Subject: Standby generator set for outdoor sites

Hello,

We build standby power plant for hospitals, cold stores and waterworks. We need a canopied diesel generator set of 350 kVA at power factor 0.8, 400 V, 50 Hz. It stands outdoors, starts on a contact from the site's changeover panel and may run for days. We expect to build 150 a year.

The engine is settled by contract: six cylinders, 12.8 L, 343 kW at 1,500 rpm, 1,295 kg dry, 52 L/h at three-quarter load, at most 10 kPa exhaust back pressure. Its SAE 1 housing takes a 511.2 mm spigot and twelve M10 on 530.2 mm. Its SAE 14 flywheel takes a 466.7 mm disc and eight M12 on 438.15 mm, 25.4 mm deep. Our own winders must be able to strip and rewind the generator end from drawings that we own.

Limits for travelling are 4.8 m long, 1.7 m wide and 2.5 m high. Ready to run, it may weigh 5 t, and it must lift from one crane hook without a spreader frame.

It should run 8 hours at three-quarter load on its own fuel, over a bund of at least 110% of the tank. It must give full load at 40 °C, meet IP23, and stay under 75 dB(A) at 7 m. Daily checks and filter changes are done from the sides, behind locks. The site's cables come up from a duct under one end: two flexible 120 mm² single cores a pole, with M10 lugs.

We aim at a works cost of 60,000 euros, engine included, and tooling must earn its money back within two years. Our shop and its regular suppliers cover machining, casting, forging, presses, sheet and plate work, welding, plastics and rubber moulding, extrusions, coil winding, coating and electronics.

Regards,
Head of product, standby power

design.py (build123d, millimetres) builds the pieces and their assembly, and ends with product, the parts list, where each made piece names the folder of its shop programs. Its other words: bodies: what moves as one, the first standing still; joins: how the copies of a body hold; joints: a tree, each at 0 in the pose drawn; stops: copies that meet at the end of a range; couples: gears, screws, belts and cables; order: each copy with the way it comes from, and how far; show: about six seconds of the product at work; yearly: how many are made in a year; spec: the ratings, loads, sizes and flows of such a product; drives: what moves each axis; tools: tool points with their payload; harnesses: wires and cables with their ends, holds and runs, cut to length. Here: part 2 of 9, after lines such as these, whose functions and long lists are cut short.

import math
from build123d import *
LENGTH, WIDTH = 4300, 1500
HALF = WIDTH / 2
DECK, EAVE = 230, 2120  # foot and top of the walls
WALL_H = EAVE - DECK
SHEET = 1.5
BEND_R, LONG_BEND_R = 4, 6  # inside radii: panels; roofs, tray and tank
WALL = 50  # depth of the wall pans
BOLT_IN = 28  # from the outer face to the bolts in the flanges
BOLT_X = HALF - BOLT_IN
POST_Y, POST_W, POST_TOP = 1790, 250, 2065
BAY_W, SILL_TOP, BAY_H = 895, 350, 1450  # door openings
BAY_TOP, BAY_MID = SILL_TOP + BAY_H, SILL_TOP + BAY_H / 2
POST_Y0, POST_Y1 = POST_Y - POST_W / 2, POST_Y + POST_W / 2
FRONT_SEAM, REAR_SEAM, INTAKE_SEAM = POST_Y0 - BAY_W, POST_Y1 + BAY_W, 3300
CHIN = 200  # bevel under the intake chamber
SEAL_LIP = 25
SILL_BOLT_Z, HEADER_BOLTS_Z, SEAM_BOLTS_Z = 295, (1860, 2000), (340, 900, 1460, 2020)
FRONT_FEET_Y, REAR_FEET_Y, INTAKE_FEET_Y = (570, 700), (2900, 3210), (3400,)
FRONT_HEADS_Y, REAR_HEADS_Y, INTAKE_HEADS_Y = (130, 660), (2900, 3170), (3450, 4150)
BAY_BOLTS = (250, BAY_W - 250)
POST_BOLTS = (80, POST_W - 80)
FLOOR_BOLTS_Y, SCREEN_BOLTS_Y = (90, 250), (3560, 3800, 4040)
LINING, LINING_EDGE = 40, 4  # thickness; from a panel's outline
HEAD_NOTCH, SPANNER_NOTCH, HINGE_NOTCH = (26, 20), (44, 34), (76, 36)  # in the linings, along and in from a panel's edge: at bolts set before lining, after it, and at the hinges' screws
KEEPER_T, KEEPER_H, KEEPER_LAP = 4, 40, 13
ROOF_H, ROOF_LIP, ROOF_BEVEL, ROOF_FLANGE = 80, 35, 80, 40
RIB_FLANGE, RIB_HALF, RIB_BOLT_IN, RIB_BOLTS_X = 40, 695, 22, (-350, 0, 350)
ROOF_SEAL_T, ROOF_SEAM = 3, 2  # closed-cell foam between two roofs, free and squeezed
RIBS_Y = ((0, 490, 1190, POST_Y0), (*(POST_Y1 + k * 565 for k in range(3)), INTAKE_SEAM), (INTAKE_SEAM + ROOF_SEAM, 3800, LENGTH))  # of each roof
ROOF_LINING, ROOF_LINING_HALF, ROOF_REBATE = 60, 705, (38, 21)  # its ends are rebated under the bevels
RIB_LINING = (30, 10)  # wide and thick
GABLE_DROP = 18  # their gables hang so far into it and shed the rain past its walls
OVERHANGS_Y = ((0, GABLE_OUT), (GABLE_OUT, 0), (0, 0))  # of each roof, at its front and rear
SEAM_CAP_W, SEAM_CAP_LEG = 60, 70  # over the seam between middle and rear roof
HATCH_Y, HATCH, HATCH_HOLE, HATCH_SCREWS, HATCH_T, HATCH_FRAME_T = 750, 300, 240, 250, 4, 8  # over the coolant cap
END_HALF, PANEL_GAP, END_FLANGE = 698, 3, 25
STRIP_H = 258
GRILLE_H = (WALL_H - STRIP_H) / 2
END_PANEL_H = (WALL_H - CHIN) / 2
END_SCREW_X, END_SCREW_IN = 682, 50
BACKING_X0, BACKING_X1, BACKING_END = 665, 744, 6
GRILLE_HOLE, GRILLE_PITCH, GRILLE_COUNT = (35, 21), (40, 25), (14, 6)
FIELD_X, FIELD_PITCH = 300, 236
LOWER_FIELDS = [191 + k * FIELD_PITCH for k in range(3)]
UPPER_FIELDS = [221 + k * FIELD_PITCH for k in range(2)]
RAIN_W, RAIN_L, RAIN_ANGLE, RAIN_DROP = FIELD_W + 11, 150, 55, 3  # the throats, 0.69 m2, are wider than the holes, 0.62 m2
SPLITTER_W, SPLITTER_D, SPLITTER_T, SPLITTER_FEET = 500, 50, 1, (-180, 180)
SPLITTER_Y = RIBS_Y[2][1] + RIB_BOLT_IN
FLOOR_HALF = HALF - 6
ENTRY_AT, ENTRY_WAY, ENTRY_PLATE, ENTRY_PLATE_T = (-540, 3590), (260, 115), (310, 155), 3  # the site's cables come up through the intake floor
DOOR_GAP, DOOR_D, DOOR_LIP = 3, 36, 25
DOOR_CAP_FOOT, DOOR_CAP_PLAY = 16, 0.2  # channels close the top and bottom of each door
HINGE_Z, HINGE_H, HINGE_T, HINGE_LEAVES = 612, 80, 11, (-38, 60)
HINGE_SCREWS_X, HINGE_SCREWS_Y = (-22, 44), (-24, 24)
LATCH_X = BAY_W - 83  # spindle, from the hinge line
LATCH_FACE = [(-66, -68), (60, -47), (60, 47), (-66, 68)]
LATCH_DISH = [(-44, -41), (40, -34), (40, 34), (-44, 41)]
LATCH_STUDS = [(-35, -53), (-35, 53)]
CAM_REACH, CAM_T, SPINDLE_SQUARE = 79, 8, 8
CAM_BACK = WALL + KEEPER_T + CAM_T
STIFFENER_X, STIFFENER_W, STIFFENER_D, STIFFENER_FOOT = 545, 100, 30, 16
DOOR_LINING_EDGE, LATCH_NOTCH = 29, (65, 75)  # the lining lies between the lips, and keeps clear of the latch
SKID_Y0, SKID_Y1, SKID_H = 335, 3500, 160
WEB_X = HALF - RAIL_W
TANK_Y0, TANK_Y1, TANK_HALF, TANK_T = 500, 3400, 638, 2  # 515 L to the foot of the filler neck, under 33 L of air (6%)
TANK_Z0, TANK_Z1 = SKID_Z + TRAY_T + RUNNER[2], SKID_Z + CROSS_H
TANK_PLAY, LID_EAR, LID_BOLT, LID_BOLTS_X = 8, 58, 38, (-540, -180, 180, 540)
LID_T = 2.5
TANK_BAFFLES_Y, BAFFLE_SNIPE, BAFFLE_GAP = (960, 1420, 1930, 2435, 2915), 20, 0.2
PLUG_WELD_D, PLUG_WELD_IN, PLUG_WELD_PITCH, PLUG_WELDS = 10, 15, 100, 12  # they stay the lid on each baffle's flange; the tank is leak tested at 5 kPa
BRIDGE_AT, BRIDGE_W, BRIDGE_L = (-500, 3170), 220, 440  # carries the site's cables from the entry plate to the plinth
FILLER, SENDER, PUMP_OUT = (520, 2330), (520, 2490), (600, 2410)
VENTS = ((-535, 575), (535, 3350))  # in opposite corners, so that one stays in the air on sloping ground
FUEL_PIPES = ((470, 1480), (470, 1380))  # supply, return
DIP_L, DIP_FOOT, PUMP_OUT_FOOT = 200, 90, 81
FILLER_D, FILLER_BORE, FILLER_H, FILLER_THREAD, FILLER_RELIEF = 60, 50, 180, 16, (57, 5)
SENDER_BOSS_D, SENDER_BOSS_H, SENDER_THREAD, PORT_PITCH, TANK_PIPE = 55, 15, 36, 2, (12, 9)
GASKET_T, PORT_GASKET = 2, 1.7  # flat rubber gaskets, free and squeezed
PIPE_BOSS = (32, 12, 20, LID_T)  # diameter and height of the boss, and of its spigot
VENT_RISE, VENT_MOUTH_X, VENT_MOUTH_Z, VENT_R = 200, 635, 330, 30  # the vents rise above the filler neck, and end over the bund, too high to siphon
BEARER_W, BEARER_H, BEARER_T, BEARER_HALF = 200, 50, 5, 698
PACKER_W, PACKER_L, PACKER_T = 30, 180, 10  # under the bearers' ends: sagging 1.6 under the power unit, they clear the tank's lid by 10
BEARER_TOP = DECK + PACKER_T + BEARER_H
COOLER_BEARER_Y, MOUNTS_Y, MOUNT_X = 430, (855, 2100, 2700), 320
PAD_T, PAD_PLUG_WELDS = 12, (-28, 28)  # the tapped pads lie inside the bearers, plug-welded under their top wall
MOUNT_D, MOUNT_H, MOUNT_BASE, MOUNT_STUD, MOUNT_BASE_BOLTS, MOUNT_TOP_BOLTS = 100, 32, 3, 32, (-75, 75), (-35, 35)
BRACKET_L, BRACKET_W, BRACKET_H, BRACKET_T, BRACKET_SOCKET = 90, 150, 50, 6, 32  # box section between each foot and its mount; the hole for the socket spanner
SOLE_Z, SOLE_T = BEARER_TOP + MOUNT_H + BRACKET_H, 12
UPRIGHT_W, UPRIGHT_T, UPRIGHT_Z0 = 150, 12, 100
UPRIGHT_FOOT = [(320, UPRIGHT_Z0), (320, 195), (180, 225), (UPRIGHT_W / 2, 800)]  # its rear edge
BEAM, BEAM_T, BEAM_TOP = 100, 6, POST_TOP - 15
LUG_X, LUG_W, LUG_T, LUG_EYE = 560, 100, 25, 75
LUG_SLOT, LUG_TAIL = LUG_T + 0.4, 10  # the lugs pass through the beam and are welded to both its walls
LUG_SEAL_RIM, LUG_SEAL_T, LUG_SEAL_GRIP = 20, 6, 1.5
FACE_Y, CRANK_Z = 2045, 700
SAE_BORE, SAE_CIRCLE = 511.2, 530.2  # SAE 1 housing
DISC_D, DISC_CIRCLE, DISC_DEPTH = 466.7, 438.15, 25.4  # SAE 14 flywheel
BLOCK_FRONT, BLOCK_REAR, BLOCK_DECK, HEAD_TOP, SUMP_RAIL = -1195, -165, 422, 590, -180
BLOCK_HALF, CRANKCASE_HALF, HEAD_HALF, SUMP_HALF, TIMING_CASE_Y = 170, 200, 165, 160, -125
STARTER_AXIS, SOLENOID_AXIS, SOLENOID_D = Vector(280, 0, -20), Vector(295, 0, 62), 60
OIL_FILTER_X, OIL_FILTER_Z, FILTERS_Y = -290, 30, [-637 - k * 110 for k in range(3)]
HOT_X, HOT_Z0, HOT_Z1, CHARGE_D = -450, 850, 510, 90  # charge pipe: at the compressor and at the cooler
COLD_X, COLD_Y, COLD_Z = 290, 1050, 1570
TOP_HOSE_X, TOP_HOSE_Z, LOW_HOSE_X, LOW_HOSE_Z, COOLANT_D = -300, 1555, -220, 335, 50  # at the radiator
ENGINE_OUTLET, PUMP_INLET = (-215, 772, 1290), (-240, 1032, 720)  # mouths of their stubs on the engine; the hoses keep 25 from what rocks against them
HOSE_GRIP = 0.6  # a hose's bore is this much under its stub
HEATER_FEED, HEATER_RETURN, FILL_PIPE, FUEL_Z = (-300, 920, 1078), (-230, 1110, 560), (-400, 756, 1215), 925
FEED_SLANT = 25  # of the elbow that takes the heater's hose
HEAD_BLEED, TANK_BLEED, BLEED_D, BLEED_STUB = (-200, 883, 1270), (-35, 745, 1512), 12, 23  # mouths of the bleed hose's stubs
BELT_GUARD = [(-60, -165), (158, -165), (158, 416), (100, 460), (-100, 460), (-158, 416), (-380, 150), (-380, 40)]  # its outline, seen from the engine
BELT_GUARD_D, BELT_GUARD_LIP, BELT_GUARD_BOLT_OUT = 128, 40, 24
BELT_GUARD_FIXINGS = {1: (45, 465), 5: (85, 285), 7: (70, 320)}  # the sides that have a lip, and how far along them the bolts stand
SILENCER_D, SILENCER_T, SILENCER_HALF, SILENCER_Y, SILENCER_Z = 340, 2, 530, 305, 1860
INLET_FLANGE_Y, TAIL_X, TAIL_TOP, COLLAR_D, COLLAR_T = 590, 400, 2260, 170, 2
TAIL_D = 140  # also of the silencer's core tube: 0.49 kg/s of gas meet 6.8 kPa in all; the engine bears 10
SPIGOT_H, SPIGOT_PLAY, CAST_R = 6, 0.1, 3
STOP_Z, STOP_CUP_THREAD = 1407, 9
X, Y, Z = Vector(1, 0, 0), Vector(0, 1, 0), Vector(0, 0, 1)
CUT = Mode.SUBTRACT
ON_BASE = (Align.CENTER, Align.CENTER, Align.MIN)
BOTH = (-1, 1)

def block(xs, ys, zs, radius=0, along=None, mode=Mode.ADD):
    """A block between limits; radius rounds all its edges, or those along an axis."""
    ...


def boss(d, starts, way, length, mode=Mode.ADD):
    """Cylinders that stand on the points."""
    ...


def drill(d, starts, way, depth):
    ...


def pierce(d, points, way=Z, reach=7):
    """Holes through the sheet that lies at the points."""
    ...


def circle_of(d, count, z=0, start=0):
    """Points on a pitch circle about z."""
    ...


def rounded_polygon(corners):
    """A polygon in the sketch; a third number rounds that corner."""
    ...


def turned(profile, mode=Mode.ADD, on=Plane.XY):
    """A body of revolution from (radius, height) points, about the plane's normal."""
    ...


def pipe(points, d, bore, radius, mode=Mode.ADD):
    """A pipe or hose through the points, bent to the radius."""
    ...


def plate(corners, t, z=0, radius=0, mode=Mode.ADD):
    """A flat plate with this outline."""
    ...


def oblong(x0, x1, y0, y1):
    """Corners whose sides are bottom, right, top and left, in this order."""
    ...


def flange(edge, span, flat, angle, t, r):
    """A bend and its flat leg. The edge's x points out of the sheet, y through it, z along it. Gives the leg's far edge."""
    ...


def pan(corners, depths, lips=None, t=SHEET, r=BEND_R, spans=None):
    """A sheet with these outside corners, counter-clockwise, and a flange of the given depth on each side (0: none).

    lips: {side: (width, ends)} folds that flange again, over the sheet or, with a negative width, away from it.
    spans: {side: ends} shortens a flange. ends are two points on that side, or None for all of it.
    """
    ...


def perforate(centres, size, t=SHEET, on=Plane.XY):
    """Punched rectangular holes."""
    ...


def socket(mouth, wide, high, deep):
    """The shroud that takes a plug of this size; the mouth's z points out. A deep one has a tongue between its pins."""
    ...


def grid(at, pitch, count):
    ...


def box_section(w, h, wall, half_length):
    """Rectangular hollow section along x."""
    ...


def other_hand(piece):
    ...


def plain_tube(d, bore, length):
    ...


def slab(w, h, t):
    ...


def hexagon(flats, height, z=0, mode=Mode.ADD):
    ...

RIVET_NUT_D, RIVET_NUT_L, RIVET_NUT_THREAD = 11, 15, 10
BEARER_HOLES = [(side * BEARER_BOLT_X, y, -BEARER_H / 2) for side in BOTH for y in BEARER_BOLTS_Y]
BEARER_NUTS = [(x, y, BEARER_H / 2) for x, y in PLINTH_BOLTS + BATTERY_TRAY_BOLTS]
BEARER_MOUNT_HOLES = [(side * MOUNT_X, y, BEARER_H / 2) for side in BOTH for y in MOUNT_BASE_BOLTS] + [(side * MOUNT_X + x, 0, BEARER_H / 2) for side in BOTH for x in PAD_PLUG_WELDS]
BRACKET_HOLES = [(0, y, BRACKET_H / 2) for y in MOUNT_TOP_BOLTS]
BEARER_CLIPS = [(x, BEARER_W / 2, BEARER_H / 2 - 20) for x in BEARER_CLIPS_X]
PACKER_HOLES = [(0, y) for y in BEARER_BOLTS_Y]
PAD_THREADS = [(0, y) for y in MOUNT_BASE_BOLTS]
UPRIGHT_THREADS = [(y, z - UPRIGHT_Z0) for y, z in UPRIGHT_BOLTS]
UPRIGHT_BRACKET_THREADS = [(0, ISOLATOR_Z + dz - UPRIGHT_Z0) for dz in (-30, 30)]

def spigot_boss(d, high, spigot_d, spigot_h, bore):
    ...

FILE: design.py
def make_tank_lid():
    length = TANK_Y1 - TANK_Y0
    with BuildPart() as part:
        plate(oblong(-TANK_HALF - 3, TANK_HALF + 3, -LID_EAR, length + LID_EAR), LID_T, radius=5)
        pierce(11, [(x, y) for x in LID_BOLTS_X for y in (-LID_BOLT, length + LID_BOLT)])
        for d, ports in ((FILLER_D + SPIGOT_PLAY, [FILLER]), (40, [SENDER]), (PIPE_BOSS[2], [*VENTS, *FUEL_PIPES, PUMP_OUT])):
            pierce(d, [(x, y - TANK_Y0) for x, y in ports])
        pierce(PLUG_WELD_D, [p for y in TANK_BAFFLES_Y for p in grid((0, y + PLUG_WELD_IN - TANK_Y0), (PLUG_WELD_PITCH, 0), (PLUG_WELDS, 1))])
    return part.part


def make_cable_bridge():
    """Hat section, built on its crown, which lies level with the bearers and is slotted for cleats and ties."""
    high, foot = BEARER_TOP - TANK_Z1 - LID_T, (-22, None)
    with BuildPart() as part:
        pan(oblong(-BRIDGE_W / 2, BRIDGE_W / 2, -BRIDGE_L / 2, BRIDGE_L / 2), (0, high, 0, high), {1: foot, 3: foot}, TANK_T)
        perforate(grid((0, 0), (42, 170), (5, 3)), (9, 30), TANK_T)
    return part.part


def make_filler_neck():
    r, bore, root, foot = FILLER_D / 2, FILLER_BORE / 2, FILLER_RELIEF[0] / 2, FILLER_H - FILLER_THREAD
    with BuildPart() as part:
        turned([(bore, 0), (r, 0), (r, foot - FILLER_RELIEF[1]), (root, foot - FILLER_RELIEF[1]), (root, foot), (r, foot), (r, FILLER_H - r + root), (root, FILLER_H), (bore, FILLER_H)])
    return part.part


def make_filler_gasket():
    return plain_tube(FILLER_D - 0.4, FILLER_BORE - 2, GASKET_T)


def make_filler_cap():
    with BuildPart() as part:
        turned([(30, -15), (37, -15), (37, 8), (0, 8), (0, 0), (30, 0)])
        block((-34, 34), (-5, 5), (4, 22), 3)
    return part.part


def make_sender_boss():
    return plain_tube(SENDER_BOSS_D, SENDER_THREAD, SENDER_BOSS_H)


def make_sender_gasket():
    return plain_tube(46, SENDER_THREAD + 0.2, GASKET_T)


def make_pipe_boss():
    return spigot_boss(*PIPE_BOSS, TANK_PIPE[0] + 0.1)


SENDER_SOCKET = Vector(-30, 0, 21)


def make_level_sender():
    with BuildPart() as part:
        hexagon(46, 12)
        boss(30, [(0, 0, 12)], Z, 18)
        boss(36, [(0, 0, 0)], -Z, 14)
        boss(12, [(0, 0, 0)], -Z, 160)
        boss(30, [(0, 0, -120)], -Z, 30)
        socket(Plane(SENDER_SOCKET, Y, -X), 14, 13, 12)
    return part.part


def make_dip_pipe():
    return plain_tube(*TANK_PIPE, DIP_L)


def make_pipe_cap():
    bore = (TANK_PIPE[0] - HOSE_GRIP) / 2
    with BuildPart() as part:
        turned([(bore, -28), (9.5, -28), (9.5, 4, 3), (0, 4), (0, 0), (bore, 0)])
    return part.part


def make_vent_pipe():
    reach = VENT_MOUTH_X - VENTS[1][0]
    with BuildPart() as part:
        pipe([(0, 0, 0), (0, 0, VENT_RISE), (reach, 0, VENT_RISE), (reach, 0, VENT_MOUTH_Z - TANK_Z1)], *TANK_PIPE, VENT_R)
    return part.part


def make_bearer():
    with BuildPart() as part:
        box_section(BEARER_W, BEARER_H, BEARER_T, BEARER_HALF)
        pierce(13.5, BEARER_HOLES + BEARER_MOUNT_HOLES)
        pierce(RIVET_NUT_D, BEARER_NUTS)
        pierce(5, BEARER_CLIPS, Y)
    return part.part


def make_bearer_packer():
    with BuildPart() as part:
        Box(PACKER_W, PACKER_L, PACKER_T, align=ON_BASE)
        drill(13.5, PACKER_HOLES, Z, PACKER_T)
    return part.part


def make_mount_pad():
    with BuildPart() as part:
        plate(oblong(-45, 45, -89, 89), PAD_T, radius=6)
        drill(12, PAD_THREADS, Z, PAD_T)
    return part.part


def make_mount():
    """Bell mount: a flanged cup, the rubber, and a cap with its stud."""
    r, ear = MOUNT_D / 2, MOUNT_BASE_BOLTS[1] + 14
    with BuildPart() as part:
        with BuildSketch():
            rounded_polygon([(-12, -ear, 10), (12, -ear, 10), (r + 7, 0, r), (12, ear, 10), (-12, ear, 10), (-r - 7, 0, r)])
        extrude(amount=MOUNT_BASE)
        turned([(0, 0), (r - 3, 0), (r - 5, 10), (r - 8, 13), (r - 14, 13), (r - 17, 21), (r - 6, 21), (r - 8, MOUNT_H - 3), (r - 12, MOUNT_H), (0, MOUNT_H)])
        boss(12, [Z * MOUNT_H], Z, MOUNT_STUD)
        pierce(13.5, [(0, y) for y in MOUNT_BASE_BOLTS])
    return part.part


def make_mount_bracket():
    with BuildPart() as part:
        box_section(BRACKET_W, BRACKET_H, BRACKET_T, BRACKET_L / 2)
        pierce(13.5, BRACKET_HOLES + [-Z * BRACKET_H / 2])
        pierce(BRACKET_SOCKET, [Z * BRACKET_H / 2])
    return part.part


def make_portal_upright():
    """x runs toward the intake end."""
    half, top = UPRIGHT_W / 2, BEAM_TOP + 10
    with BuildPart() as part:
        plate([(y, z - UPRIGHT_Z0) for y, z in ((-half, UPRIGHT_Z0), *UPRIGHT_FOOT, (half, top), (-half, top))], UPRIGHT_T)
        drill(12, UPRIGHT_THREADS, Z, UPRIGHT_T)
        drill(8, UPRIGHT_BRACKET_THREADS, Z, UPRIGHT_T)
    return part.part


def make_portal_beam():
    with BuildPart() as part:
        box_section(BEAM, BEAM, BEAM_T, WEB_X - UPRIGHT_T)
        with BuildSketch() as slots, GridLocations(2 * LUG_X, 0, 2, 1):
            SlotCenterToCenter(LUG_W, LUG_SLOT)
        extrude(slots.sketch, BEAM, both=True, mode=CUT)
    return part.part


def make_lifting_lug():
    with BuildPart() as part:
        with BuildSketch():
            Polygon(*oblong(-LUG_W / 2, LUG_W / 2, -BEAM - LUG_TAIL, LUG_EYE), align=None)
            with Locations((0, LUG_EYE)):
                Circle(LUG_W / 2)
                Circle(22.5, mode=CUT)
        extrude(amount=LUG_T)
    return part.part


def make_lug_seal():
    """Stretched over a lifting lug, it keeps the gutter's rain out of the canopy."""
    with BuildPart() as part:
        with BuildSketch():
            RectangleRounded(LUG_W + 2 * LUG_SEAL_RIM, LUG_T + 2 * LUG_SEAL_RIM, LUG_SEAL_RIM / 2)
            Rectangle(LUG_W - LUG_SEAL_GRIP, LUG_T - LUG_SEAL_GRIP, mode=CUT)
        extrude(amount=LUG_SEAL_T)
    return part.part


# Side walls. A left piece's x runs along the set from its front edge, its y up from its lower edge.

JAMB_BOLTS = [z - DECK for z in (SILL_BOLT_Z, *HEADER_BOLTS_Z)]
HINGE_SCREWS_UP = [BAY_MID - DECK + end * HINGE_Z + dy for end in BOTH for dy in HINGE_SCREWS_Y]


def jamb_lip(x):
    """The lip that carries a door's seal."""
    return -SEAL_LIP, ((x, SILL_TOP - DECK), (x, BAY_TOP - DECK))


def foot_and_head_holes(feet, heads, start=0, high=WALL_H):
    pierce(11, [(y - start, 0, BOLT_IN) for y in feet], Y)
    pierce(9, [(y - start, high, BOLT_IN) for y in heads], Y)


def make_front_panel_left():
    with BuildPart() as part:
        pan(oblong(0, FRONT_SEAM, 0, WALL_H), [WALL] * 4, {1: jamb_lip(FRONT_SEAM)})
        foot_and_head_holes(FRONT_FEET_Y, FRONT_HEADS_Y)
        pierce(9, [(y, 0, BOLT_IN) for y in FLOOR_BOLTS_Y], Y)
        pierce(9, [(FRONT_SEAM, v, BOLT_IN) for v in JAMB_BOLTS], X)
        pierce(6.6, [(FRONT_SEAM + HINGE_SCREWS_X[0], v) for v in HINGE_SCREWS_UP])
    return part.part


def make_front_panel_right():
    return other_hand(make_front_panel_left())


def make_rear_panel_left():
    wide = INTAKE_SEAM - REAR_SEAM
    with BuildPart() as part:
        pan(oblong(0, wide, 0, WALL_H), [WALL] * 4, {3: jamb_lip(0)})
        foot_and_head_holes(REAR_FEET_Y, REAR_HEADS_Y, REAR_SEAM)
        pierce(9, [(0, v, BOLT_IN) for v in JAMB_BOLTS] + [(wide, z - DECK, BOLT_IN) for z in SEAM_BOLTS_Z], X)
        pierce(6.6, [(-HINGE_SCREWS_X[0], v) for v in HINGE_SCREWS_UP])
    return part.part


def make_rear_panel_right():
    return other_hand(make_rear_panel_left())


def make_intake_panel_left():
    wide, relief = LENGTH - INTAKE_SEAM, 6
    with BuildPart() as part:
        bevel = ((wide - CHIN + relief, relief), (wide - relief, CHIN - relief))
        pan([(0, 0), (wide - CHIN, 0), (wide, CHIN), (wide, WALL_H), (0, WALL_H)], [WALL] * 5, spans={1: bevel})
        foot_and_head_holes(INTAKE_FEET_Y, INTAKE_HEADS_Y, INTAKE_SEAM)
        pierce(9, [(y - INTAKE_SEAM, 0, BOLT_IN) for y in SCREEN_BOLTS_Y], Y)
        pierce(9, [(wide - CHIN / 3, 2 * CHIN / 3, BOLT_IN)], (X - Y).normalized())
        pierce(9, [(0, z - DECK, BOLT_IN) for z in SEAM_BOLTS_Z], X)
    return part.part


def make_intake_panel_right():
    return other_hand(make_intake_panel_left())


def make_post_right():
    with BuildPart() as part:
        pan(oblong(0, POST_W, 0, POST_TOP - DECK), [WALL] * 4, {1: jamb_lip(POST_W), 3: jamb_lip(0)})
        foot_and_head_holes(POST_BOLTS, POST_BOLTS, high=POST_TOP - DECK)
        pierce(9, [(u, v, BOLT_IN) for u in (0, POST_W) for v in JAMB_BOLTS], X)
    return part.part


STOP_CUP_SCREWS = circle_of(98, 3, start=90)


def make_post_left():
    """Also takes the cup of the stop button."""
    middle = Vector(POST_W / 2, STOP_Z - DECK)
    with BuildPart() as part:
        add(make_post_right())
        pierce(80, [middle])
        pierce(4.5, [middle + p for p in STOP_CUP_SCREWS])
    return part.part


def door_rail(high, outer_hole, bolts):
    """Sill or header: the seal lip is on the top side, the flange for skid or roof at the bottom."""
    with BuildPart() as part:
        pan(oblong(0, BAY_W, 0, high), [WALL] * 4, {2: (-SEAL_LIP, ((SEAL_LIP + 0.5, high), (BAY_W - SEAL_LIP - 0.5, high)))})
        pierce(outer_hole, [(u, 0, BOLT_IN) for u in BAY_BOLTS], Y)
        pierce(9, [(u, v, BOLT_IN) for u in (0, BAY_W) for v in bolts], X)
    return part.part


def make_sill():
    return door_rail(SILL_TOP - DECK, 11, [SILL_BOLT_Z - DECK])


def make_header():
    return door_rail(EAVE - BAY_TOP, 9, [EAVE - z for z in HEADER_BOLTS_Z])


def make_keeper():
    return slab(POST_W + 2 * KEEPER_LAP, KEEPER_H, KEEPER_T)


def wall_lining(wide, high, low=0):
    """Foam that fills a pan, in its panel's frame."""
    plate(oblong(LINING_EDGE, wide - LINING_EDGE, low + LINING_EDGE, high - LINING_EDGE), LINING)


def notches(size, points, angle=0):
    """The points lie on a level edge of the panel or, with an angle, on one that is turned so far."""
    with BuildSketch() as cut:
        with Locations(*points):
            RectangleRounded(size[0], 2 * size[1], 8, rotation=angle)
    extrude(cut.sketch, LINING, mode=CUT)


def jamb_notches(x):
    notches(HEAD_NOTCH, [(x, v) for v in JAMB_BOLTS], 90)
    notches(HINGE_NOTCH, [(x, BAY_MID - DECK + end * HINGE_Z) for end in BOTH], 90)


def foot_and_head_notches(feet, heads, start=0):
    notches(SPANNER_NOTCH, [(y - start, 0) for y in feet] + [(y - start, WALL_H) for y in heads])


def make_front_lining():
    with BuildPart() as part:
        wall_lining(FRONT_SEAM, WALL_H)
        foot_and_head_notches((*FLOOR_BOLTS_Y, COOLER_BEARER_Y - BEARER_W / 2, *FRONT_FEET_Y), FRONT_HEADS_Y)  # one of them for the outlet floor's rim
        jamb_notches(FRONT_SEAM)
    return part.part


def make_rear_lining():
    wide = INTAKE_SEAM - REAR_SEAM
    with BuildPart() as part:
        wall_lining(wide, WALL_H)
        foot_and_head_notches(REAR_FEET_Y, REAR_HEADS_Y, REAR_SEAM)
        jamb_notches(0)
        notches(HEAD_NOTCH, [(wide, z - DECK) for z in SEAM_BOLTS_Z], 90)
    return part.part


def make_header_lining():
    with BuildPart() as part:
        wall_lining(BAY_W, EAVE - BAY_TOP)
        foot_and_head_notches(BAY_BOLTS, ())
        notches(HEAD_NOTCH, [(u, EAVE - z) for u in (0, BAY_W) for z in HEADER_BOLTS_Z], 90)
    return part.part


def make_lower_post_lining():
    with BuildPart() as part:
        wall_lining(POST_W, BAY_MID - KEEPER_H / 2 - DECK, SILL_TOP - DECK)
    return part.part


def make_upper_post_lining():
    with BuildPart() as part:
        wall_lining(POST_W, POST_TOP - DECK, BAY_MID + KEEPER_H / 2 - DECK)
        notches(SPANNER_NOTCH, [(u, POST_TOP - DECK) for u in POST_BOLTS])
        notches(HEAD_NOTCH, [(u, z - DECK) for u in (0, POST_W) for z in HEADER_BOLTS_Z], 90)
    return part.part


def make_stop_post_lining():
    """With a window for the stop button and its cable."""
    with BuildPart() as part:
        add(make_upper_post_lining())
        plate(oblong(55, POST_W - 28, STOP_Z - DECK - 65, STOP_Z - DECK + 120), LINING, radius=20, mode=CUT)
    return part.part


def make_intake_lining():
    wide = LENGTH - INTAKE_SEAM
    with BuildPart() as part:
        wall_lining(wide, WALL_H)
        chamfer(part.edges().filter_by(Axis.Z).group_by(Axis.Y)[0].sort_by(Axis.X)[-1], CHIN)
        foot_and_head_notches((*INTAKE_FEET_Y, *SCREEN_BOLTS_Y), INTAKE_HEADS_Y, INTAKE_SEAM)
        notches(SPANNER_NOTCH, [(wide - CHIN / 3, 2 * CHIN / 3)], 45)
        notches(HEAD_NOTCH, [(0, z - DECK) for z in SEAM_BOLTS_Z], 90)
    return part.part


# Doors. The origin is on the hinge line at half height; x points to the latch.


def make_door():
    x0, x1, top = DOOR_GAP, BAY_W - DOOR_GAP, BAY_H / 2 - DOOR_GAP
    with BuildPart() as part:
        pan(oblong(x0, x1, -top, top), (0, DOOR_D, 0, DOOR_D), {1: (DOOR_LIP, None), 3: (DOOR_LIP, None)})
        pierce(6.6, [(HINGE_SCREWS_X[1], end * HINGE_Z + y) for end in BOTH for y in HINGE_SCREWS_Y])
        plate([(LATCH_X + x + math.copysign(0.5, x), y + math.copysign(0.5, y)) for x, y in LATCH_DISH], SHEET, radius=8, mode=CUT)
        pierce(6.6, [(LATCH_X + x, y) for x, y in LATCH_STUDS])
    return part.part


def make_door_cap():
    """Built on its web: y runs from the door's face inward. Its foot is spot welded to the skin and seam sealed; its ends are welded
    all round and dressed flush, so that its lip and the door's own make an unbroken land for the seal.
    """
    half, bend = BAY_W / 2 - DOOR_GAP - DOOR_CAP_PLAY, 2 * SHEET
    ear, lip, back = half - SHEET, half - DOOR_LIP, DOOR_D - SHEET - DOOR_CAP_PLAY
    foot = ear - BEND_R
    web = [(foot, SHEET + bend), (ear, SHEET + bend + 1), (ear, back - bend), (ear - bend, back), (lip + SHEET, back), (lip + SHEET, DOOR_D - bend), (lip, DOOR_D - bend)]
    with BuildPart() as part:
        plate(web + [(-x, y) for x, y in reversed(web)], SHEET)
        flange(Plane((0, DOOR_D - bend, 0), Y, X), (-lip, lip), DOOR_LIP - bend, 90, SHEET, SHEET)
        flange(Plane((0, SHEET + bend, 0), -Y, -X), (-foot, foot), DOOR_CAP_FOOT - bend, 90, SHEET, SHEET)
    return part.part


DOOR_LINING_TOP = BAY_H / 2 - DOOR_LINING_EDGE


def make_door_stiffener():
    """Hat section, built on its crown; its feet are spot welded to the door."""
    half, foot = STIFFENER_W / 2 - STIFFENER_FOOT, (-STIFFENER_FOOT, None)
    with BuildPart() as part:
        pan(oblong(-half, half, -DOOR_LINING_TOP, DOOR_LINING_TOP), (0, STIFFENER_D, 0, STIFFENER_D), {1: foot, 3: foot}, r=SHEET)
    return part.part


def make_door_lining():
    x0, x1, top = STIFFENER_X + STIFFENER_W / 2 + 1, BAY_W - DOOR_LINING_EDGE, DOOR_LINING_TOP
    notch, half = LATCH_X - LATCH_NOTCH[0], LATCH_NOTCH[1]
    with BuildPart() as part:
        plate([(x0, -top), (x1, -top), (x1, -half), (notch, -half), (notch, half), (x1, half), (x1, top), (x0, top)], LINING, radius=8)
    return part.part


def make_wide_door_lining():
    with BuildPart() as part:
        plate(oblong(DOOR_LINING_EDGE, STIFFENER_X - STIFFENER_W / 2 - 1, -DOOR_LINING_TOP, DOOR_LINING_TOP), LINING, radius=8)
        notches(HINGE_NOTCH, [(sum(HINGE_SCREWS_X), end * HINGE_Z) for end in BOTH], 90)
    return part.part


def make_door_seal():
    """Push-on profile: a channel that grips the lip, and a hollow sponge bulb that the door squeezes by 3, drawn solid"""
    with BuildPart() as part:
        for outer, inner, z0, z1, mode in ((15, 28, DOOR_D - 3, WALL + 2.5, Mode.ADD), (0, SEAL_LIP, WALL - SHEET, WALL, CUT)):
            with BuildSketch(Plane.XY.offset(z0)):
                RectangleRounded(BAY_W - 2 * outer, BAY_H - 2 * outer, 20)
                if mode == CUT:
                    Rectangle(BAY_W - 2 * inner, BAY_H - 2 * inner, mode=CUT)
                else:
                    RectangleRounded(BAY_W - 2 * inner, BAY_H - 2 * inner, 7, mode=CUT)
            extrude(amount=z1 - z0, mode=mode)
    return part.part


def hinge_leaf(wide, high, thick, screws, thread):
    """A leaf toward -x has the outer knuckles and the pin, one toward +x the middle knuckle."""
    half, pin = high / 2, high / 10
    with BuildPart() as part:
        block((math.copysign(1, wide), wide), (-half, half), (-thick, 0), thick / 2, Axis.Z)
        drill(2 * thick - 1, [(0, -half, -thick)], Y, high)
        for y0, y1 in [(-half, -half / 2), (half / 2, half)] if wide < 0 else [(0.1 - half / 2, half / 2 - 0.1)]:
            boss(2 * thick - 2, [(0, y0, -thick)], Y, y1 - y0)
            block((0, math.copysign(thick + 3, wide)), (y0, y1), (-thick, -2))
        boss(pin if wide < 0 else pin + 0.1, [(0, -half / 2, -thick)], Y, half, Mode.ADD if wide < 0 else CUT)
        drill(thread, screws, -Z, thick - 1)
    return part.part


def make_hinge_frame_leaf():
    return hinge_leaf(HINGE_LEAVES[0], HINGE_H, HINGE_T, [(HINGE_SCREWS_X[0], y) for y in HINGE_SCREWS_Y], 6)


def make_hinge_door_leaf():
    return hinge_leaf(HINGE_LEAVES[1], HINGE_H, HINGE_T, [(HINGE_SCREWS_X[1], y) for y in HINGE_SCREWS_Y], 6)


def make_latch_housing():
    with BuildPart() as part:
        plate(LATCH_FACE, 6, -6, 9)
        chamfer(part.edges().group_by(Axis.Z)[0], 3)
        plate(LATCH_DISH, 22, 0, 8)
        plate([(x - math.copysign(3, x), y - math.copysign(3, y)) for x, y in LATCH_DISH], 25, -6, 6, CUT)
        boss(24, [(0, 0, 22)], Z, WALL + KEEPER_T - 22.2)
        boss(6, LATCH_STUDS, Z, 12)
        drill(14.1, [(0, 0, 0)], Z, WALL + KEEPER_T)
    return part.part


def make_latch_handle():
    with BuildPart() as part:
        block((-7, 7), (-30, 30), (-6, 10), 4)
        boss(24, [(0, 0, -7)], Z, 25.9)
        boss(14, [(0, 0, 0)], Z, WALL + KEEPER_T)
        with Locations((0, 0, WALL + KEEPER_T)):
            Box(SPINDLE_SQUARE, SPINDLE_SQUARE, CAM_T - 0.5, align=ON_BASE)
        drill(6, [(0, 0, CAM_BACK)], -Z, 14)
        block((-1, 1), (-5, 5), (-7, -2), mode=CUT)  # keyway
    return part.part


def make_latch_cam():
    with BuildPart() as part:
        plate(oblong(-12, CAM_REACH, -12, 12), CAM_T, radius=5)
        with BuildSketch(Plane.YZ.offset(CAM_REACH)):  # ramps that draw the door onto its seal
            for side in BOTH:
                Polygon(*[(side * 4, 0), (side * 12, 0), (side * 12, 3.3)][::side], align=None)
        extrude(amount=-25, mode=CUT)
        perforate([(0, 0)], (SPINDLE_SQUARE + 0.1, SPINDLE_SQUARE + 0.1), CAM_T)
    return part.part


def make_stop_cup():
    with BuildPart() as part:
        turned([(38, -10), (53, -10), (56, -6), (56, 0), (39.5, 0), (34, 31), (11.25, 31), (11.25, 28), (31.5, 28)])  # 22 mm hole
        block((-1.6, 1.6), (0, 12.85), (28, 31), mode=CUT)
        drill(4, STOP_CUP_SCREWS, -Z, STOP_CUP_THREAD)
    return part.part


def make_stop_switch():
    with BuildPart() as part:
        turned([(7.05, 20), (15, 20), (15, 28), (11, 28), (11, 46), (0, 46), (0, 44), (7.05, 44)])  # 22 mm device
        block((-1.55, 1.55), (10, 12.6), (28, 30.8))
    return part.part


def make_stop_contact_block():
    with BuildPart() as part:
        block((-15, 15), (-21, 21), (31, 74), 2, Axis.Z)
        drill(22, [(0, 0, 31)], Z, 15)
    return part.part


def make_stop_button():
    with BuildPart() as part:
        turned([(0, -2), (12, -1), (20, 3), (20, 9), (11, 11), (11, 15), (7, 15), (7, 38), (0, 38)])
    return part.part


# End walls and floors


def panel_screws(high):
    return [END_SCREW_IN, high / 2, high - END_SCREW_IN]


STRIP_STUDS = (END_SCREW_IN, STRIP_H - END_SCREW_IN)
FRONT_SCREWS = [STRIP_H + k * GRILLE_H + v for k in (0, 1) for v in panel_screws(GRILLE_H)]
REAR_SCREWS = [CHIN + k * END_PANEL_H + v for k in (0, 1) for v in panel_screws(END_PANEL_H)]


def end_sheet(y0, y1):
    """Flat at the sides, where it lies on the screw strips; flanged at top and bottom between them."""
    reach = BACKING_X0 - 3
    pan(oblong(-reach, reach, y0, y1), (END_FLANGE, 0, END_FLANGE, 0))
    for side in BOTH:
        block((side * reach, side * END_HALF), (y0 + BEND_R + 3, y1 - BEND_R - 3), (0, SHEET))
        block((side * (reach + 2), side * END_HALF), (y0, y1), (0, SHEET))


def end_panel(high, fields):
    with BuildPart() as part:
        end_sheet(PANEL_GAP / 2, high - PANEL_GAP / 2)
        pierce(9, [(side * END_SCREW_X, v) for side in BOTH for v in panel_screws(high)])
        if fields:
            perforate([p for side in BOTH for v in fields for p in grid((side * FIELD_X, v), GRILLE_PITCH, GRILLE_COUNT)], GRILLE_HOLE)
    return part.part


def make_lower_grille():
    return end_panel(GRILLE_H, LOWER_FIELDS)


def make_upper_grille():
    return end_panel(GRILLE_H, UPPER_FIELDS)


def make_end_panel():
    return end_panel(END_PANEL_H, [])


def make_end_lining():
    return slab(2 * (BACKING_X0 - LINING_EDGE), END_PANEL_H - PANEL_GAP - 2 * LINING_EDGE, LINING)


def make_plain_strip():
    with BuildPart() as part:
        end_sheet(0, STRIP_H - PANEL_GAP / 2)
        pierce(6, [(side * END_SCREW_X, v) for side in BOTH for v in STRIP_STUDS])
    return part.part

def make_rain_tray():
    """Rises behind a grille field; the sloping edges of its cheeks are welded to the panel."""
    cheek = RAIN_L * math.tan(math.radians(RAIN_ANGLE))
    with BuildPart() as part:
        ends = ((0, 20), (0, RAIN_L))
        pan(oblong(-RAIN_W / 2, RAIN_W / 2, 0, RAIN_L), (0, cheek + SHEET, 0, cheek + SHEET), r=SHEET, spans={1: ends, 3: ends})
        with BuildSketch(Plane.YZ):
            top = Vector(RAIN_L * math.cos(math.radians(RAIN_ANGLE)), 0).rotate(Axis.Z, RAIN_ANGLE)
            Polygon((0, SHEET), (top.X, top.Y + SHEET), (RAIN_L, 12), (RAIN_L, 2 * cheek), (0, 2 * cheek), align=None)
        extrude(amount=RAIN_W, both=True, mode=CUT)
    return part.part


def screw_strip(start, screws, studs=()):
    with BuildPart() as part:
        plate(oblong(BACKING_X0 - END_SCREW_X, BACKING_X1 - END_SCREW_X, start + BACKING_END, WALL_H - BACKING_END), SHEET)
        pierce(9, [(0, v) for v in screws])
        if studs:
            pierce(6.6, [(0, v) for v in studs])
    return part.part


def make_front_screw_strip():
    return screw_strip(0, FRONT_SCREWS, STRIP_STUDS)


def make_rear_screw_strip():
    return screw_strip(CHIN, REAR_SCREWS)


def make_outlet_floor():
    """Closes the outlet chamber from below; rain leaves by its holes"""
    rear = COOLER_BEARER_Y - BEARER_W / 2
    with BuildPart() as part:
        pan(oblong(-FLOOR_HALF, FLOOR_HALF, BACKING_END, rear - 1), (0, 0, 25, 0))
        pierce(9, [(side * BOLT_X, y) for side in BOTH for y in FLOOR_BOLTS_Y])
        pierce(12, grid((0, 60), (400, 0), (4, 1)))
    return part.part


SCREEN_Y0 = SKID_Y1 - 45
ENTRY_SCREWS = grid((0, 0), (ENTRY_WAY[0] + 26, ENTRY_WAY[1] - 5), (2, 2))
SCREEN_BEND = (BEND_R + SHEET) * math.tan(math.radians(22.5))  # from the bend's start to the corner of the outer faces
SCREEN_KNEE = LENGTH - CHIN - SHEET * math.tan(math.radians(22.5))


def make_intake_screen():
    """Floor and bevel of the intake chamber, with solid lands under the splitters."""
    flat = SCREEN_KNEE - SCREEN_BEND - SCREEN_Y0
    columns = (-525, -175, 175, 525)
    with BuildPart() as part:
        plate(oblong(-FLOOR_HALF, FLOOR_HALF, 0, flat), SHEET)
        rim = flange(Plane((0, flat, 0), Y, X), (-FLOOR_HALF, FLOOR_HALF), 268, 45, SHEET, BEND_R)
        pierce(9, [(side * BOLT_X, y - SCREEN_Y0) for side in BOTH for y in SCREEN_BOLTS_Y])
        pierce(9, [(x, SPLITTER_Y + dy - SCREEN_Y0) for x in RIB_BOLTS_X for dy in SPLITTER_FEET])
        pierce(9, [(side * BOLT_X, LENGTH - CHIN / 3 - SCREEN_Y0, 2 * CHIN / 3 - SHEET) for side in BOTH], rim.y_dir)
        perforate(grid((columns[0], 418), (40, 80), (8, 5)) + [p for x in columns[1:] for p in grid((x, 338), (40, 80), (8, 7))], (35, 75))
        perforate([(ENTRY_AT[0], ENTRY_AT[1] - SCREEN_Y0)], ENTRY_WAY)
        pierce(3.8, [Vector(ENTRY_AT) + p - Y * SCREEN_Y0 for p in ENTRY_SCREWS])
        perforate([p for x in columns for p in grid((x, -134), (40, 80), (8, 3))], (35, 75), on=Plane(rim.origin, X, rim.y_dir))
    return part.part


def make_entry_plate():
    """Aluminium, so that no steel rings a single core; drilled on site"""
    with BuildPart() as part:
        with BuildSketch():
            RectangleRounded(*ENTRY_PLATE, 5)
        extrude(amount=ENTRY_PLATE_T)
        pierce(5.5, ENTRY_SCREWS)
    return part.part


SPLITTER_H = WALL_H - 2 * SHEET


def make_splitter():
    with BuildPart() as part:
        pan(oblong(-SPLITTER_W / 2, SPLITTER_W / 2, 0, SPLITTER_H), [SPLITTER_D] * 4, t=SPLITTER_T)
        pierce(9, [(u, 0, BOLT_IN) for u in SPLITTER_FEET] + [(0, SPLITTER_H, BOLT_IN)], Y)
    return part.part


def make_splitter_lining():
    return slab(SPLITTER_W - 10, SPLITTER_H - 80, LINING)


# Roof. Its skins are built with z up from the eaves.


def roof_outline(inset):
    """The right half of the roof's section, inset from its outer face."""
    slope = math.atan2(ROOF_H - ROOF_LIP, ROOF_BEVEL)
    return [(HALF - inset, inset), (HALF - inset, ROOF_LIP - inset * math.tan(math.pi / 4 - slope / 2)), (HALF - ROOF_BEVEL - inset * math.tan(slope / 2), ROOF_H - inset)]


def roof_section(inset):
    half = roof_outline(inset)
    with BuildSketch(mode=Mode.PRIVATE) as section:
        Polygon(*half, *[(-x, z) for x, z in reversed(half)], align=None)
        fillet(section.vertices(), LONG_BEND_R + SHEET - inset)
    return section.sketch


ROOF_BOLTS_Y = ([*FRONT_HEADS_Y, *(FRONT_SEAM + u for u in BAY_BOLTS)], [*(POST_Y1 + u for u in BAY_BOLTS), *REAR_HEADS_Y], INTAKE_HEADS_Y)
HATCH_CORNERS = grid((0, 0), (HATCH_SCREWS, HATCH_SCREWS), (2, 2))


def roof_skin(k):
    start, end = RIBS_Y[k][0], RIBS_Y[k][-1]
    with BuildSketch(Plane.XZ.offset(OVERHANGS_Y[k][0])) as section:
        add(roof_section(0))
        add(roof_section(SHEET), mode=CUT)
        Rectangle(WIDTH - 2 * ROOF_FLANGE, 4 * SHEET, mode=CUT)
    extrude(section.sketch, end - start + sum(OVERHANGS_Y[k]), dir=Y)
    pierce(9, [(side * BOLT_X, y - start) for side in BOTH for y in ROOF_BOLTS_Y[k]])


def make_front_roof():
    with BuildPart() as part:
        roof_skin(0)
        pierce(TAIL_D + 20, [(TAIL_X, SILENCER_Y, ROOF_H)])
        pierce(HATCH_HOLE, [(0, HATCH_Y, ROOF_H)])
        pierce(9, [(x, HATCH_Y + y, ROOF_H) for x, y in HATCH_CORNERS])
    return part.part


def make_middle_roof():
    with BuildPart() as part:
        roof_skin(1)
    return part.part


def make_rear_roof():
    with BuildPart() as part:
        roof_skin(2)
    return part.part


def make_roof_rib():
    """Gable and stiffener of the roofs."""
    with BuildPart() as part:
        extrude(roof_section(SHEET), SHEET)
        block((-RIB_HALF, RIB_HALF), (0, 2 * SHEET), (0, SHEET), mode=CUT)
        perforate([(side * (RIB_HALF + 1), 2) for side in BOTH], (2, 4))
        flange(Plane((0, 2 * SHEET, 0), -Y, -X), (-RIB_HALF, RIB_HALF), RIB_FLANGE - 2 * SHEET, 90, SHEET, SHEET)
        pierce(9, [(x, 0, RIB_BOLT_IN) for x in RIB_BOLTS_X], Y)
    return part.part


def make_roof_seal():
    with BuildPart() as part:
        extrude(roof_section(0), ROOF_SEAL_T)
    return part.part


def make_gutter_gable():
    """Seal-welded to the end of a roof's skin; it laps over the gutter's wall."""
    _, eave, ridge = roof_outline(0)
    half = [(HALF, -GABLE_DROP, 2), (*eave, LONG_BEND_R + SHEET), (*ridge, LONG_BEND_R + SHEET)]
    with BuildPart() as part:
        with BuildSketch():
            rounded_polygon(half + [(-x, z, r) for x, z, r in reversed(half)])
        extrude(amount=SHEET)
    return part.part


def make_gutter_seal():
    """Squeezed by a third between gable and gutter, from eave to eave."""
    return slab(WIDTH, GABLE_DROP, ROOF_SEAL_T)


def make_seam_cap():
    """Bedded on both roofs in polyurethane sealant, which ties them together. Built on its top face."""
    slope, r = math.atan2(ROOF_H - ROOF_LIP, ROOF_BEVEL), LONG_BEND_R + SHEET
    half = HALF - ROOF_BEVEL - r * math.tan(slope / 2)
    with BuildPart() as part:
        plate(oblong(-half, half, -SEAM_CAP_W / 2, SEAM_CAP_W / 2), SHEET)
        for side in BOTH:
            flange(Plane((side * half, 0, 0), X * side, -Y * side), (-SEAM_CAP_W / 2, SEAM_CAP_W / 2), SEAM_CAP_LEG, math.degrees(slope), SHEET, r)
    return part.part


def roof_bay(k, bay):
    """Its lining reaches from one rib's flange to the next rib's web; the last rib faces the other way."""
    ribs = RIBS_Y[k]
    return ribs[bay] + RIB_FLANGE + 1, ribs[bay + 1] - 1 - RIB_FLANGE * (bay == len(ribs) - 2)


def roof_lining(k, bay):
    front, rear = roof_bay(k, bay)
    with BuildPart() as part:
        plate(oblong(-ROOF_LINING_HALF, ROOF_LINING_HALF, 0, rear - front), ROOF_LINING)
        for side in BOTH:
            block((side * ROOF_LINING_HALF, side * (ROOF_LINING_HALF - ROOF_REBATE[0])), (0, rear - front), (ROOF_LINING - ROOF_REBATE[1], ROOF_LINING), mode=CUT)
    return part.part


def make_rib_lining():
    return slab(2 * RIB_HALF, *RIB_LINING)


def make_hatch_roof_lining():
    with BuildPart() as part:
        add(roof_lining(0, 1))
        y = HATCH_Y - roof_bay(0, 1)[0]
        plate(oblong(-HATCH / 2, HATCH / 2, y - HATCH / 2, y + HATCH / 2), ROOF_LINING, radius=8, mode=CUT)
    return part.part


def make_front_roof_lining():
    return roof_lining(0, 2)


def make_narrow_roof_lining():
    return roof_lining(1, 2)


def make_middle_roof_lining():
    return roof_lining(1, 1)


def make_rear_roof_lining():
    return roof_lining(2, 0)


def make_end_roof_lining():
    return roof_lining(2, 1)


def make_hatch_frame():
    half = HATCH / 2 - 4
    with BuildPart() as part:
        plate(oblong(-half, half, -half, half), HATCH_FRAME_T, radius=12)
        drill(HATCH_HOLE, [(0, 0)], Z, HATCH_FRAME_T)
        drill(8, HATCH_CORNERS, Z, HATCH_FRAME_T)
    return part.part


def make_hatch():
    with BuildPart() as part:
        plate(oblong(-HATCH / 2, HATCH / 2, -HATCH / 2, HATCH / 2), HATCH_T, radius=12)
        pierce(9, HATCH_CORNERS)
    return part.part


def make_hatch_gasket():
    half = HATCH / 2 - 2
    with BuildPart() as part:
        plate(oblong(-half, half, -half, half), GASKET_T, radius=12)
        pierce(HATCH_HOLE, [(0, 0)])
        pierce(9, HATCH_CORNERS)
    return part.part


def make_gutter():
    """Crosses the roof between the posts; the lifting lugs stand in it."""
    lip = (-RIB_FLANGE, ((-RIB_HALF, 0), (RIB_HALF, 0)))
    high = EAVE - POST_TOP
    with BuildPart() as part:
        pan(oblong(-HALF, HALF, -POST_W / 2, POST_W / 2), (high, 0, high, 0), {0: lip, 2: lip})
        pierce(9, [(side * BOLT_X, u - POST_W / 2) for side in BOTH for u in POST_BOLTS])
        pierce(9, [(x, end * (POST_W / 2 + RIB_BOLT_IN), high) for x in RIB_BOLTS_X for end in BOTH])
        perforate([(side * LUG_X, 0) for side in BOTH], (LUG_W + 4, LUG_T + 4))
    return part.part


# Engine: one bought unit, drawn from outside

CRANK = Vector(0, FACE_Y, CRANK_Z)
ON_CRANK = Plane((0, 0, 0), -X, Y)  # the alternator's axes, seen from the engine's origin
SAE_BOLTS = [ON_CRANK.from_local_coords(p) for p in circle_of(SAE_CIRCLE, 12, start=15)]
FLYWHEEL_BOLTS = [ON_CRANK.from_local_coords(p) for p in circle_of(DISC_CIRCLE, 8, -DISC_DEPTH)]
CRANK_NOSE, PULLEY_WEB = BLOCK_FRONT - 50.2, 14
PULLEY_BOLTS = [ON_CRANK.from_local_coords(p) for p in circle_of(100, 6, CRANK_NOSE)]
ENGINE_EARTH = Vector(-200, -440, -60)
ENGINE_SOCKET, STARTER_STUD = Vector(-245, TIMING_CASE_Y, 215), SOLENOID_AXIS + (0, BLOCK_REAR - 170, 10)  # the engine's own loom ends in this socket
ENGINE_CLIPS = [Vector(x, -140, SUMP_RAIL) for x in (-150, 150)]
UP_FEED = Z.rotate(Axis.X, FEED_SLANT)
ENGINE_PORTS = [  # bore, mouth in the set's frame, way in
    (COOLANT_D - 6, PUMP_INLET, Z), (COOLANT_D - 6, ENGINE_OUTLET, -Z), (CHARGE_D - 6, (COLD_X, COLD_Y, CRANK_Z + 640), -Z),
    (22, FILL_PIPE, -Z), (BLEED_D - 4, HEAD_BLEED, -Z), (12, HEATER_FEED, UP_FEED), (12, HEATER_RETURN, X), *[(TANK_PIPE[1], (365, y, FUEL_Z), -X) for _, y in FUEL_PIPES],
]


def beside_guard(side, along, out=0):
    """A point by a side of the belt guard's outline; a negative distance counts from that side's far end."""
    a, b = Vector(BELT_GUARD[side]), Vector(BELT_GUARD[(side + 1) % len(BELT_GUARD)])
    way = (b - a).normalized()
    return (a if along > 0 else b) + way * along + way.cross(Z) * out


BELT_GUARD_HOLES = [beside_guard(side, along, BELT_GUARD_BOLT_OUT) for side, bolts in BELT_GUARD_FIXINGS.items() for along in bolts]
BELT_GUARD_BOLTS = [ON_CRANK.from_local_coords(p + Z * BLOCK_FRONT) for p in BELT_GUARD_HOLES]


def parallel_to_crank(axis):
    return Plane(axis, -X, Y)


def lifting_eye(foot, high):
    """The foot's y points up the eye, its z through it."""
    with BuildSketch(foot) as eye:
        rounded_polygon([(-40, 0), (40, 0), (40, high, 30), (-40, high, 30)])
        with Locations((0, high - 38)):
            Circle(20, mode=CUT)
    extrude(eye.sketch, 14)


SMALL_EDGE = 5


def cushion(corners, plane, high, edge, both=False, mode=Mode.ADD):
    """A cast or moulded form: the outline rises from the plane, and its top edge, or both its edges, are rounded; a small edge is chamfered."""
    with BuildPart(mode=Mode.PRIVATE) as form:
        with BuildSketch():
            rounded_polygon(corners)
        extrude(amount=high, dir=Z)
        rims = form.edges().group_by(Axis.Z)
        (fillet if edge > SMALL_EDGE else chamfer)(rims[-1] + rims[0] if both else rims[-1], edge)
    add(plane * form.part, mode=mode)


def swell(corners, x, high, edge, mode=Mode.ADD):
    """A cushion on the engine's exhaust side; its corners are y, z and a radius."""
    cushion([(-y, *rest) for y, *rest in corners], Plane((x, 0, 0), -Y, -X), high, edge, mode=mode)


def barrel(d, start, way, length, edge=None, mode=Mode.ADD):
    """A cylinder with chamfered ends or, without an edge, with domed ones."""
    with BuildPart(mode=Mode.PRIVATE) as form:
        if edge:
            Cylinder(d / 2, length, align=ON_BASE)
            chamfer(form.edges().filter_by(GeomType.CIRCLE), edge)
        else:
            with BuildSketch(Plane.XZ) as half:
                SlotOverall(length, d, rotation=90, align=(Align.MIN, Align.CENTER))
                split(bisect_by=Plane.YZ)
            revolve(half.sketch, Axis.Z)
    add(Plane(Vector(start), z_dir=way) * form.part, mode=mode)


def bolt_bosses(points, way, high):
    """Drafted bosses, each with the head of a flange bolt."""
    with BuildPart(mode=Mode.PRIVATE) as one:
        turned([(0, 0), (15, 0), (13, high - 1), (10, high + 2), (0, high + 2)])
        hexagon(14, 9, high)
    add([Plane(Vector(p), z_dir=way) * one.part for p in points])


def engine_feet(side):
    sole = SOLE_Z - CRANK_Z
    front, rear = (y - FACE_Y for y in MOUNTS_Y[:2])
    across = lambda *corners: [(side * x, z, r) for x, z, r in corners]
    with BuildPart() as feet:
        block((side * 265, side * 360), (front - 60, front + 60), (sole, sole + SOLE_T), 10, Axis.Z)
        leg = across((268, sole + 1, 7), (303, sole + 1, 7), (298, sole + 70, 40), (268, sole + 110, 60), (262, -108, 35), (192, -104, 7), (192, -172, 7), (226, -200, 25), (230, sole + 60, 30))
        cushion(leg, Plane.XZ.offset(-front - 66), 112, 6, True)  # it leans outward, over the bottom hose
        block((side * 180, side * 234), (front - 60, BLOCK_FRONT), (-215, -90), mode=CUT)  # room for the guards' flanges
        bolt_bosses([(side * 255, front + y, -150) for y in (-24, 42)], X * side, 12)
        block((side * 280, side * 360), (-95, rear + 60), (sole, sole + SOLE_T), 10, Axis.Z)
        cushion(across((284, sole + 1, 9), (345, sole + 1, 9), (330, -230, 80), (330, -70, 35), (250, -60, 9), (225, -170, 9), (284, -250, 60)), Plane.XZ.offset(5), 80, 8, True)
        bolt_bosses([(side * 325, y, z) for y in (-66, -32) for z in (-125, -175)], X * side, 8)
        drill(13.5, [(side * MOUNT_X, y + dy, sole) for y in (front, rear) for dy in MOUNT_TOP_BOLTS], Z, SOLE_T)
    return feet.part


def oil_cooler_cover():
    with BuildPart() as cover:
        swell([(-545, 178, 25), (-545, 420, 25), (-1100, 420, 45), (-1130, 365, 60), (-1106, 270, 90), (-1050, 180, 70), (-970, 160, 90)], -160, 24, 5)
        swell([(-575, 205, 45), (-575, 404, 45), (-1125, 404, 45), (-985, 205, 60)], -180, 42, 38)
        barrel(64, (-209, -955, 238), Y, 335)
        for y in (-925, -900, -755, -730):
            barrel(72, (-209, y, 238), Y, 10, 3)
        for k in range(4):
            turned([(0, 0), (20, 0), (17, 26), (15, 28), (10, 28), (10, 24), (0, 24)], on=Plane((-202, -1045 + k * 41, 376), Y, -X))
        bolt_bosses([(-180, y, z) for y, z in ((-1108, 335), (-1088, 268), (-985, 182), (-925, 182), (-720, 188), (-650, 190), (-562, 300))], -X, 10)
        swell([(-872, 172, 12), (-872, 200, 12), (-776, 200, 12), (-776, 172, 12)], -180, 18, 5)
        pipe([(-196, -945, 125), (-196, -1046, 200), (-196, -1056, 275)], 26, 0, 45)
        bolt_bosses([(-165, -945, 125), (-165, -1056, 275), (-165, -1030, 306), (-165, -1010, 245)], -X, 52)
    return cover.part


def oil_filter_head():
    with BuildPart() as head:
        cushion([(-325, FILTERS_Y[-1] - 30, 22), (-325, FILTERS_Y[0] + 30, 22), (-180, FILTERS_Y[0] + 65, 22), (-180, FILTERS_Y[-1] - 65, 22)], Plane.XY.offset(OIL_FILTER_Z + 4), 44, 18)
        for y in FILTERS_Y:
            turned([(0, 0), (53, 0), (53, 14), (42, 20), (36, 56, 14), (0, 56)], on=Plane((OIL_FILTER_X, y, OIL_FILTER_Z)))
            barrel(38, (OIL_FILTER_X, y, 76), X, 125, 12)
        barrel(46, (-200, FILTERS_Y[-1] - 70, 100), Y, 360)  # oil gallery
        bolt_bosses([(-235, y + 55, 70) for y in FILTERS_Y[1:]], Z, 14)
    return head.part
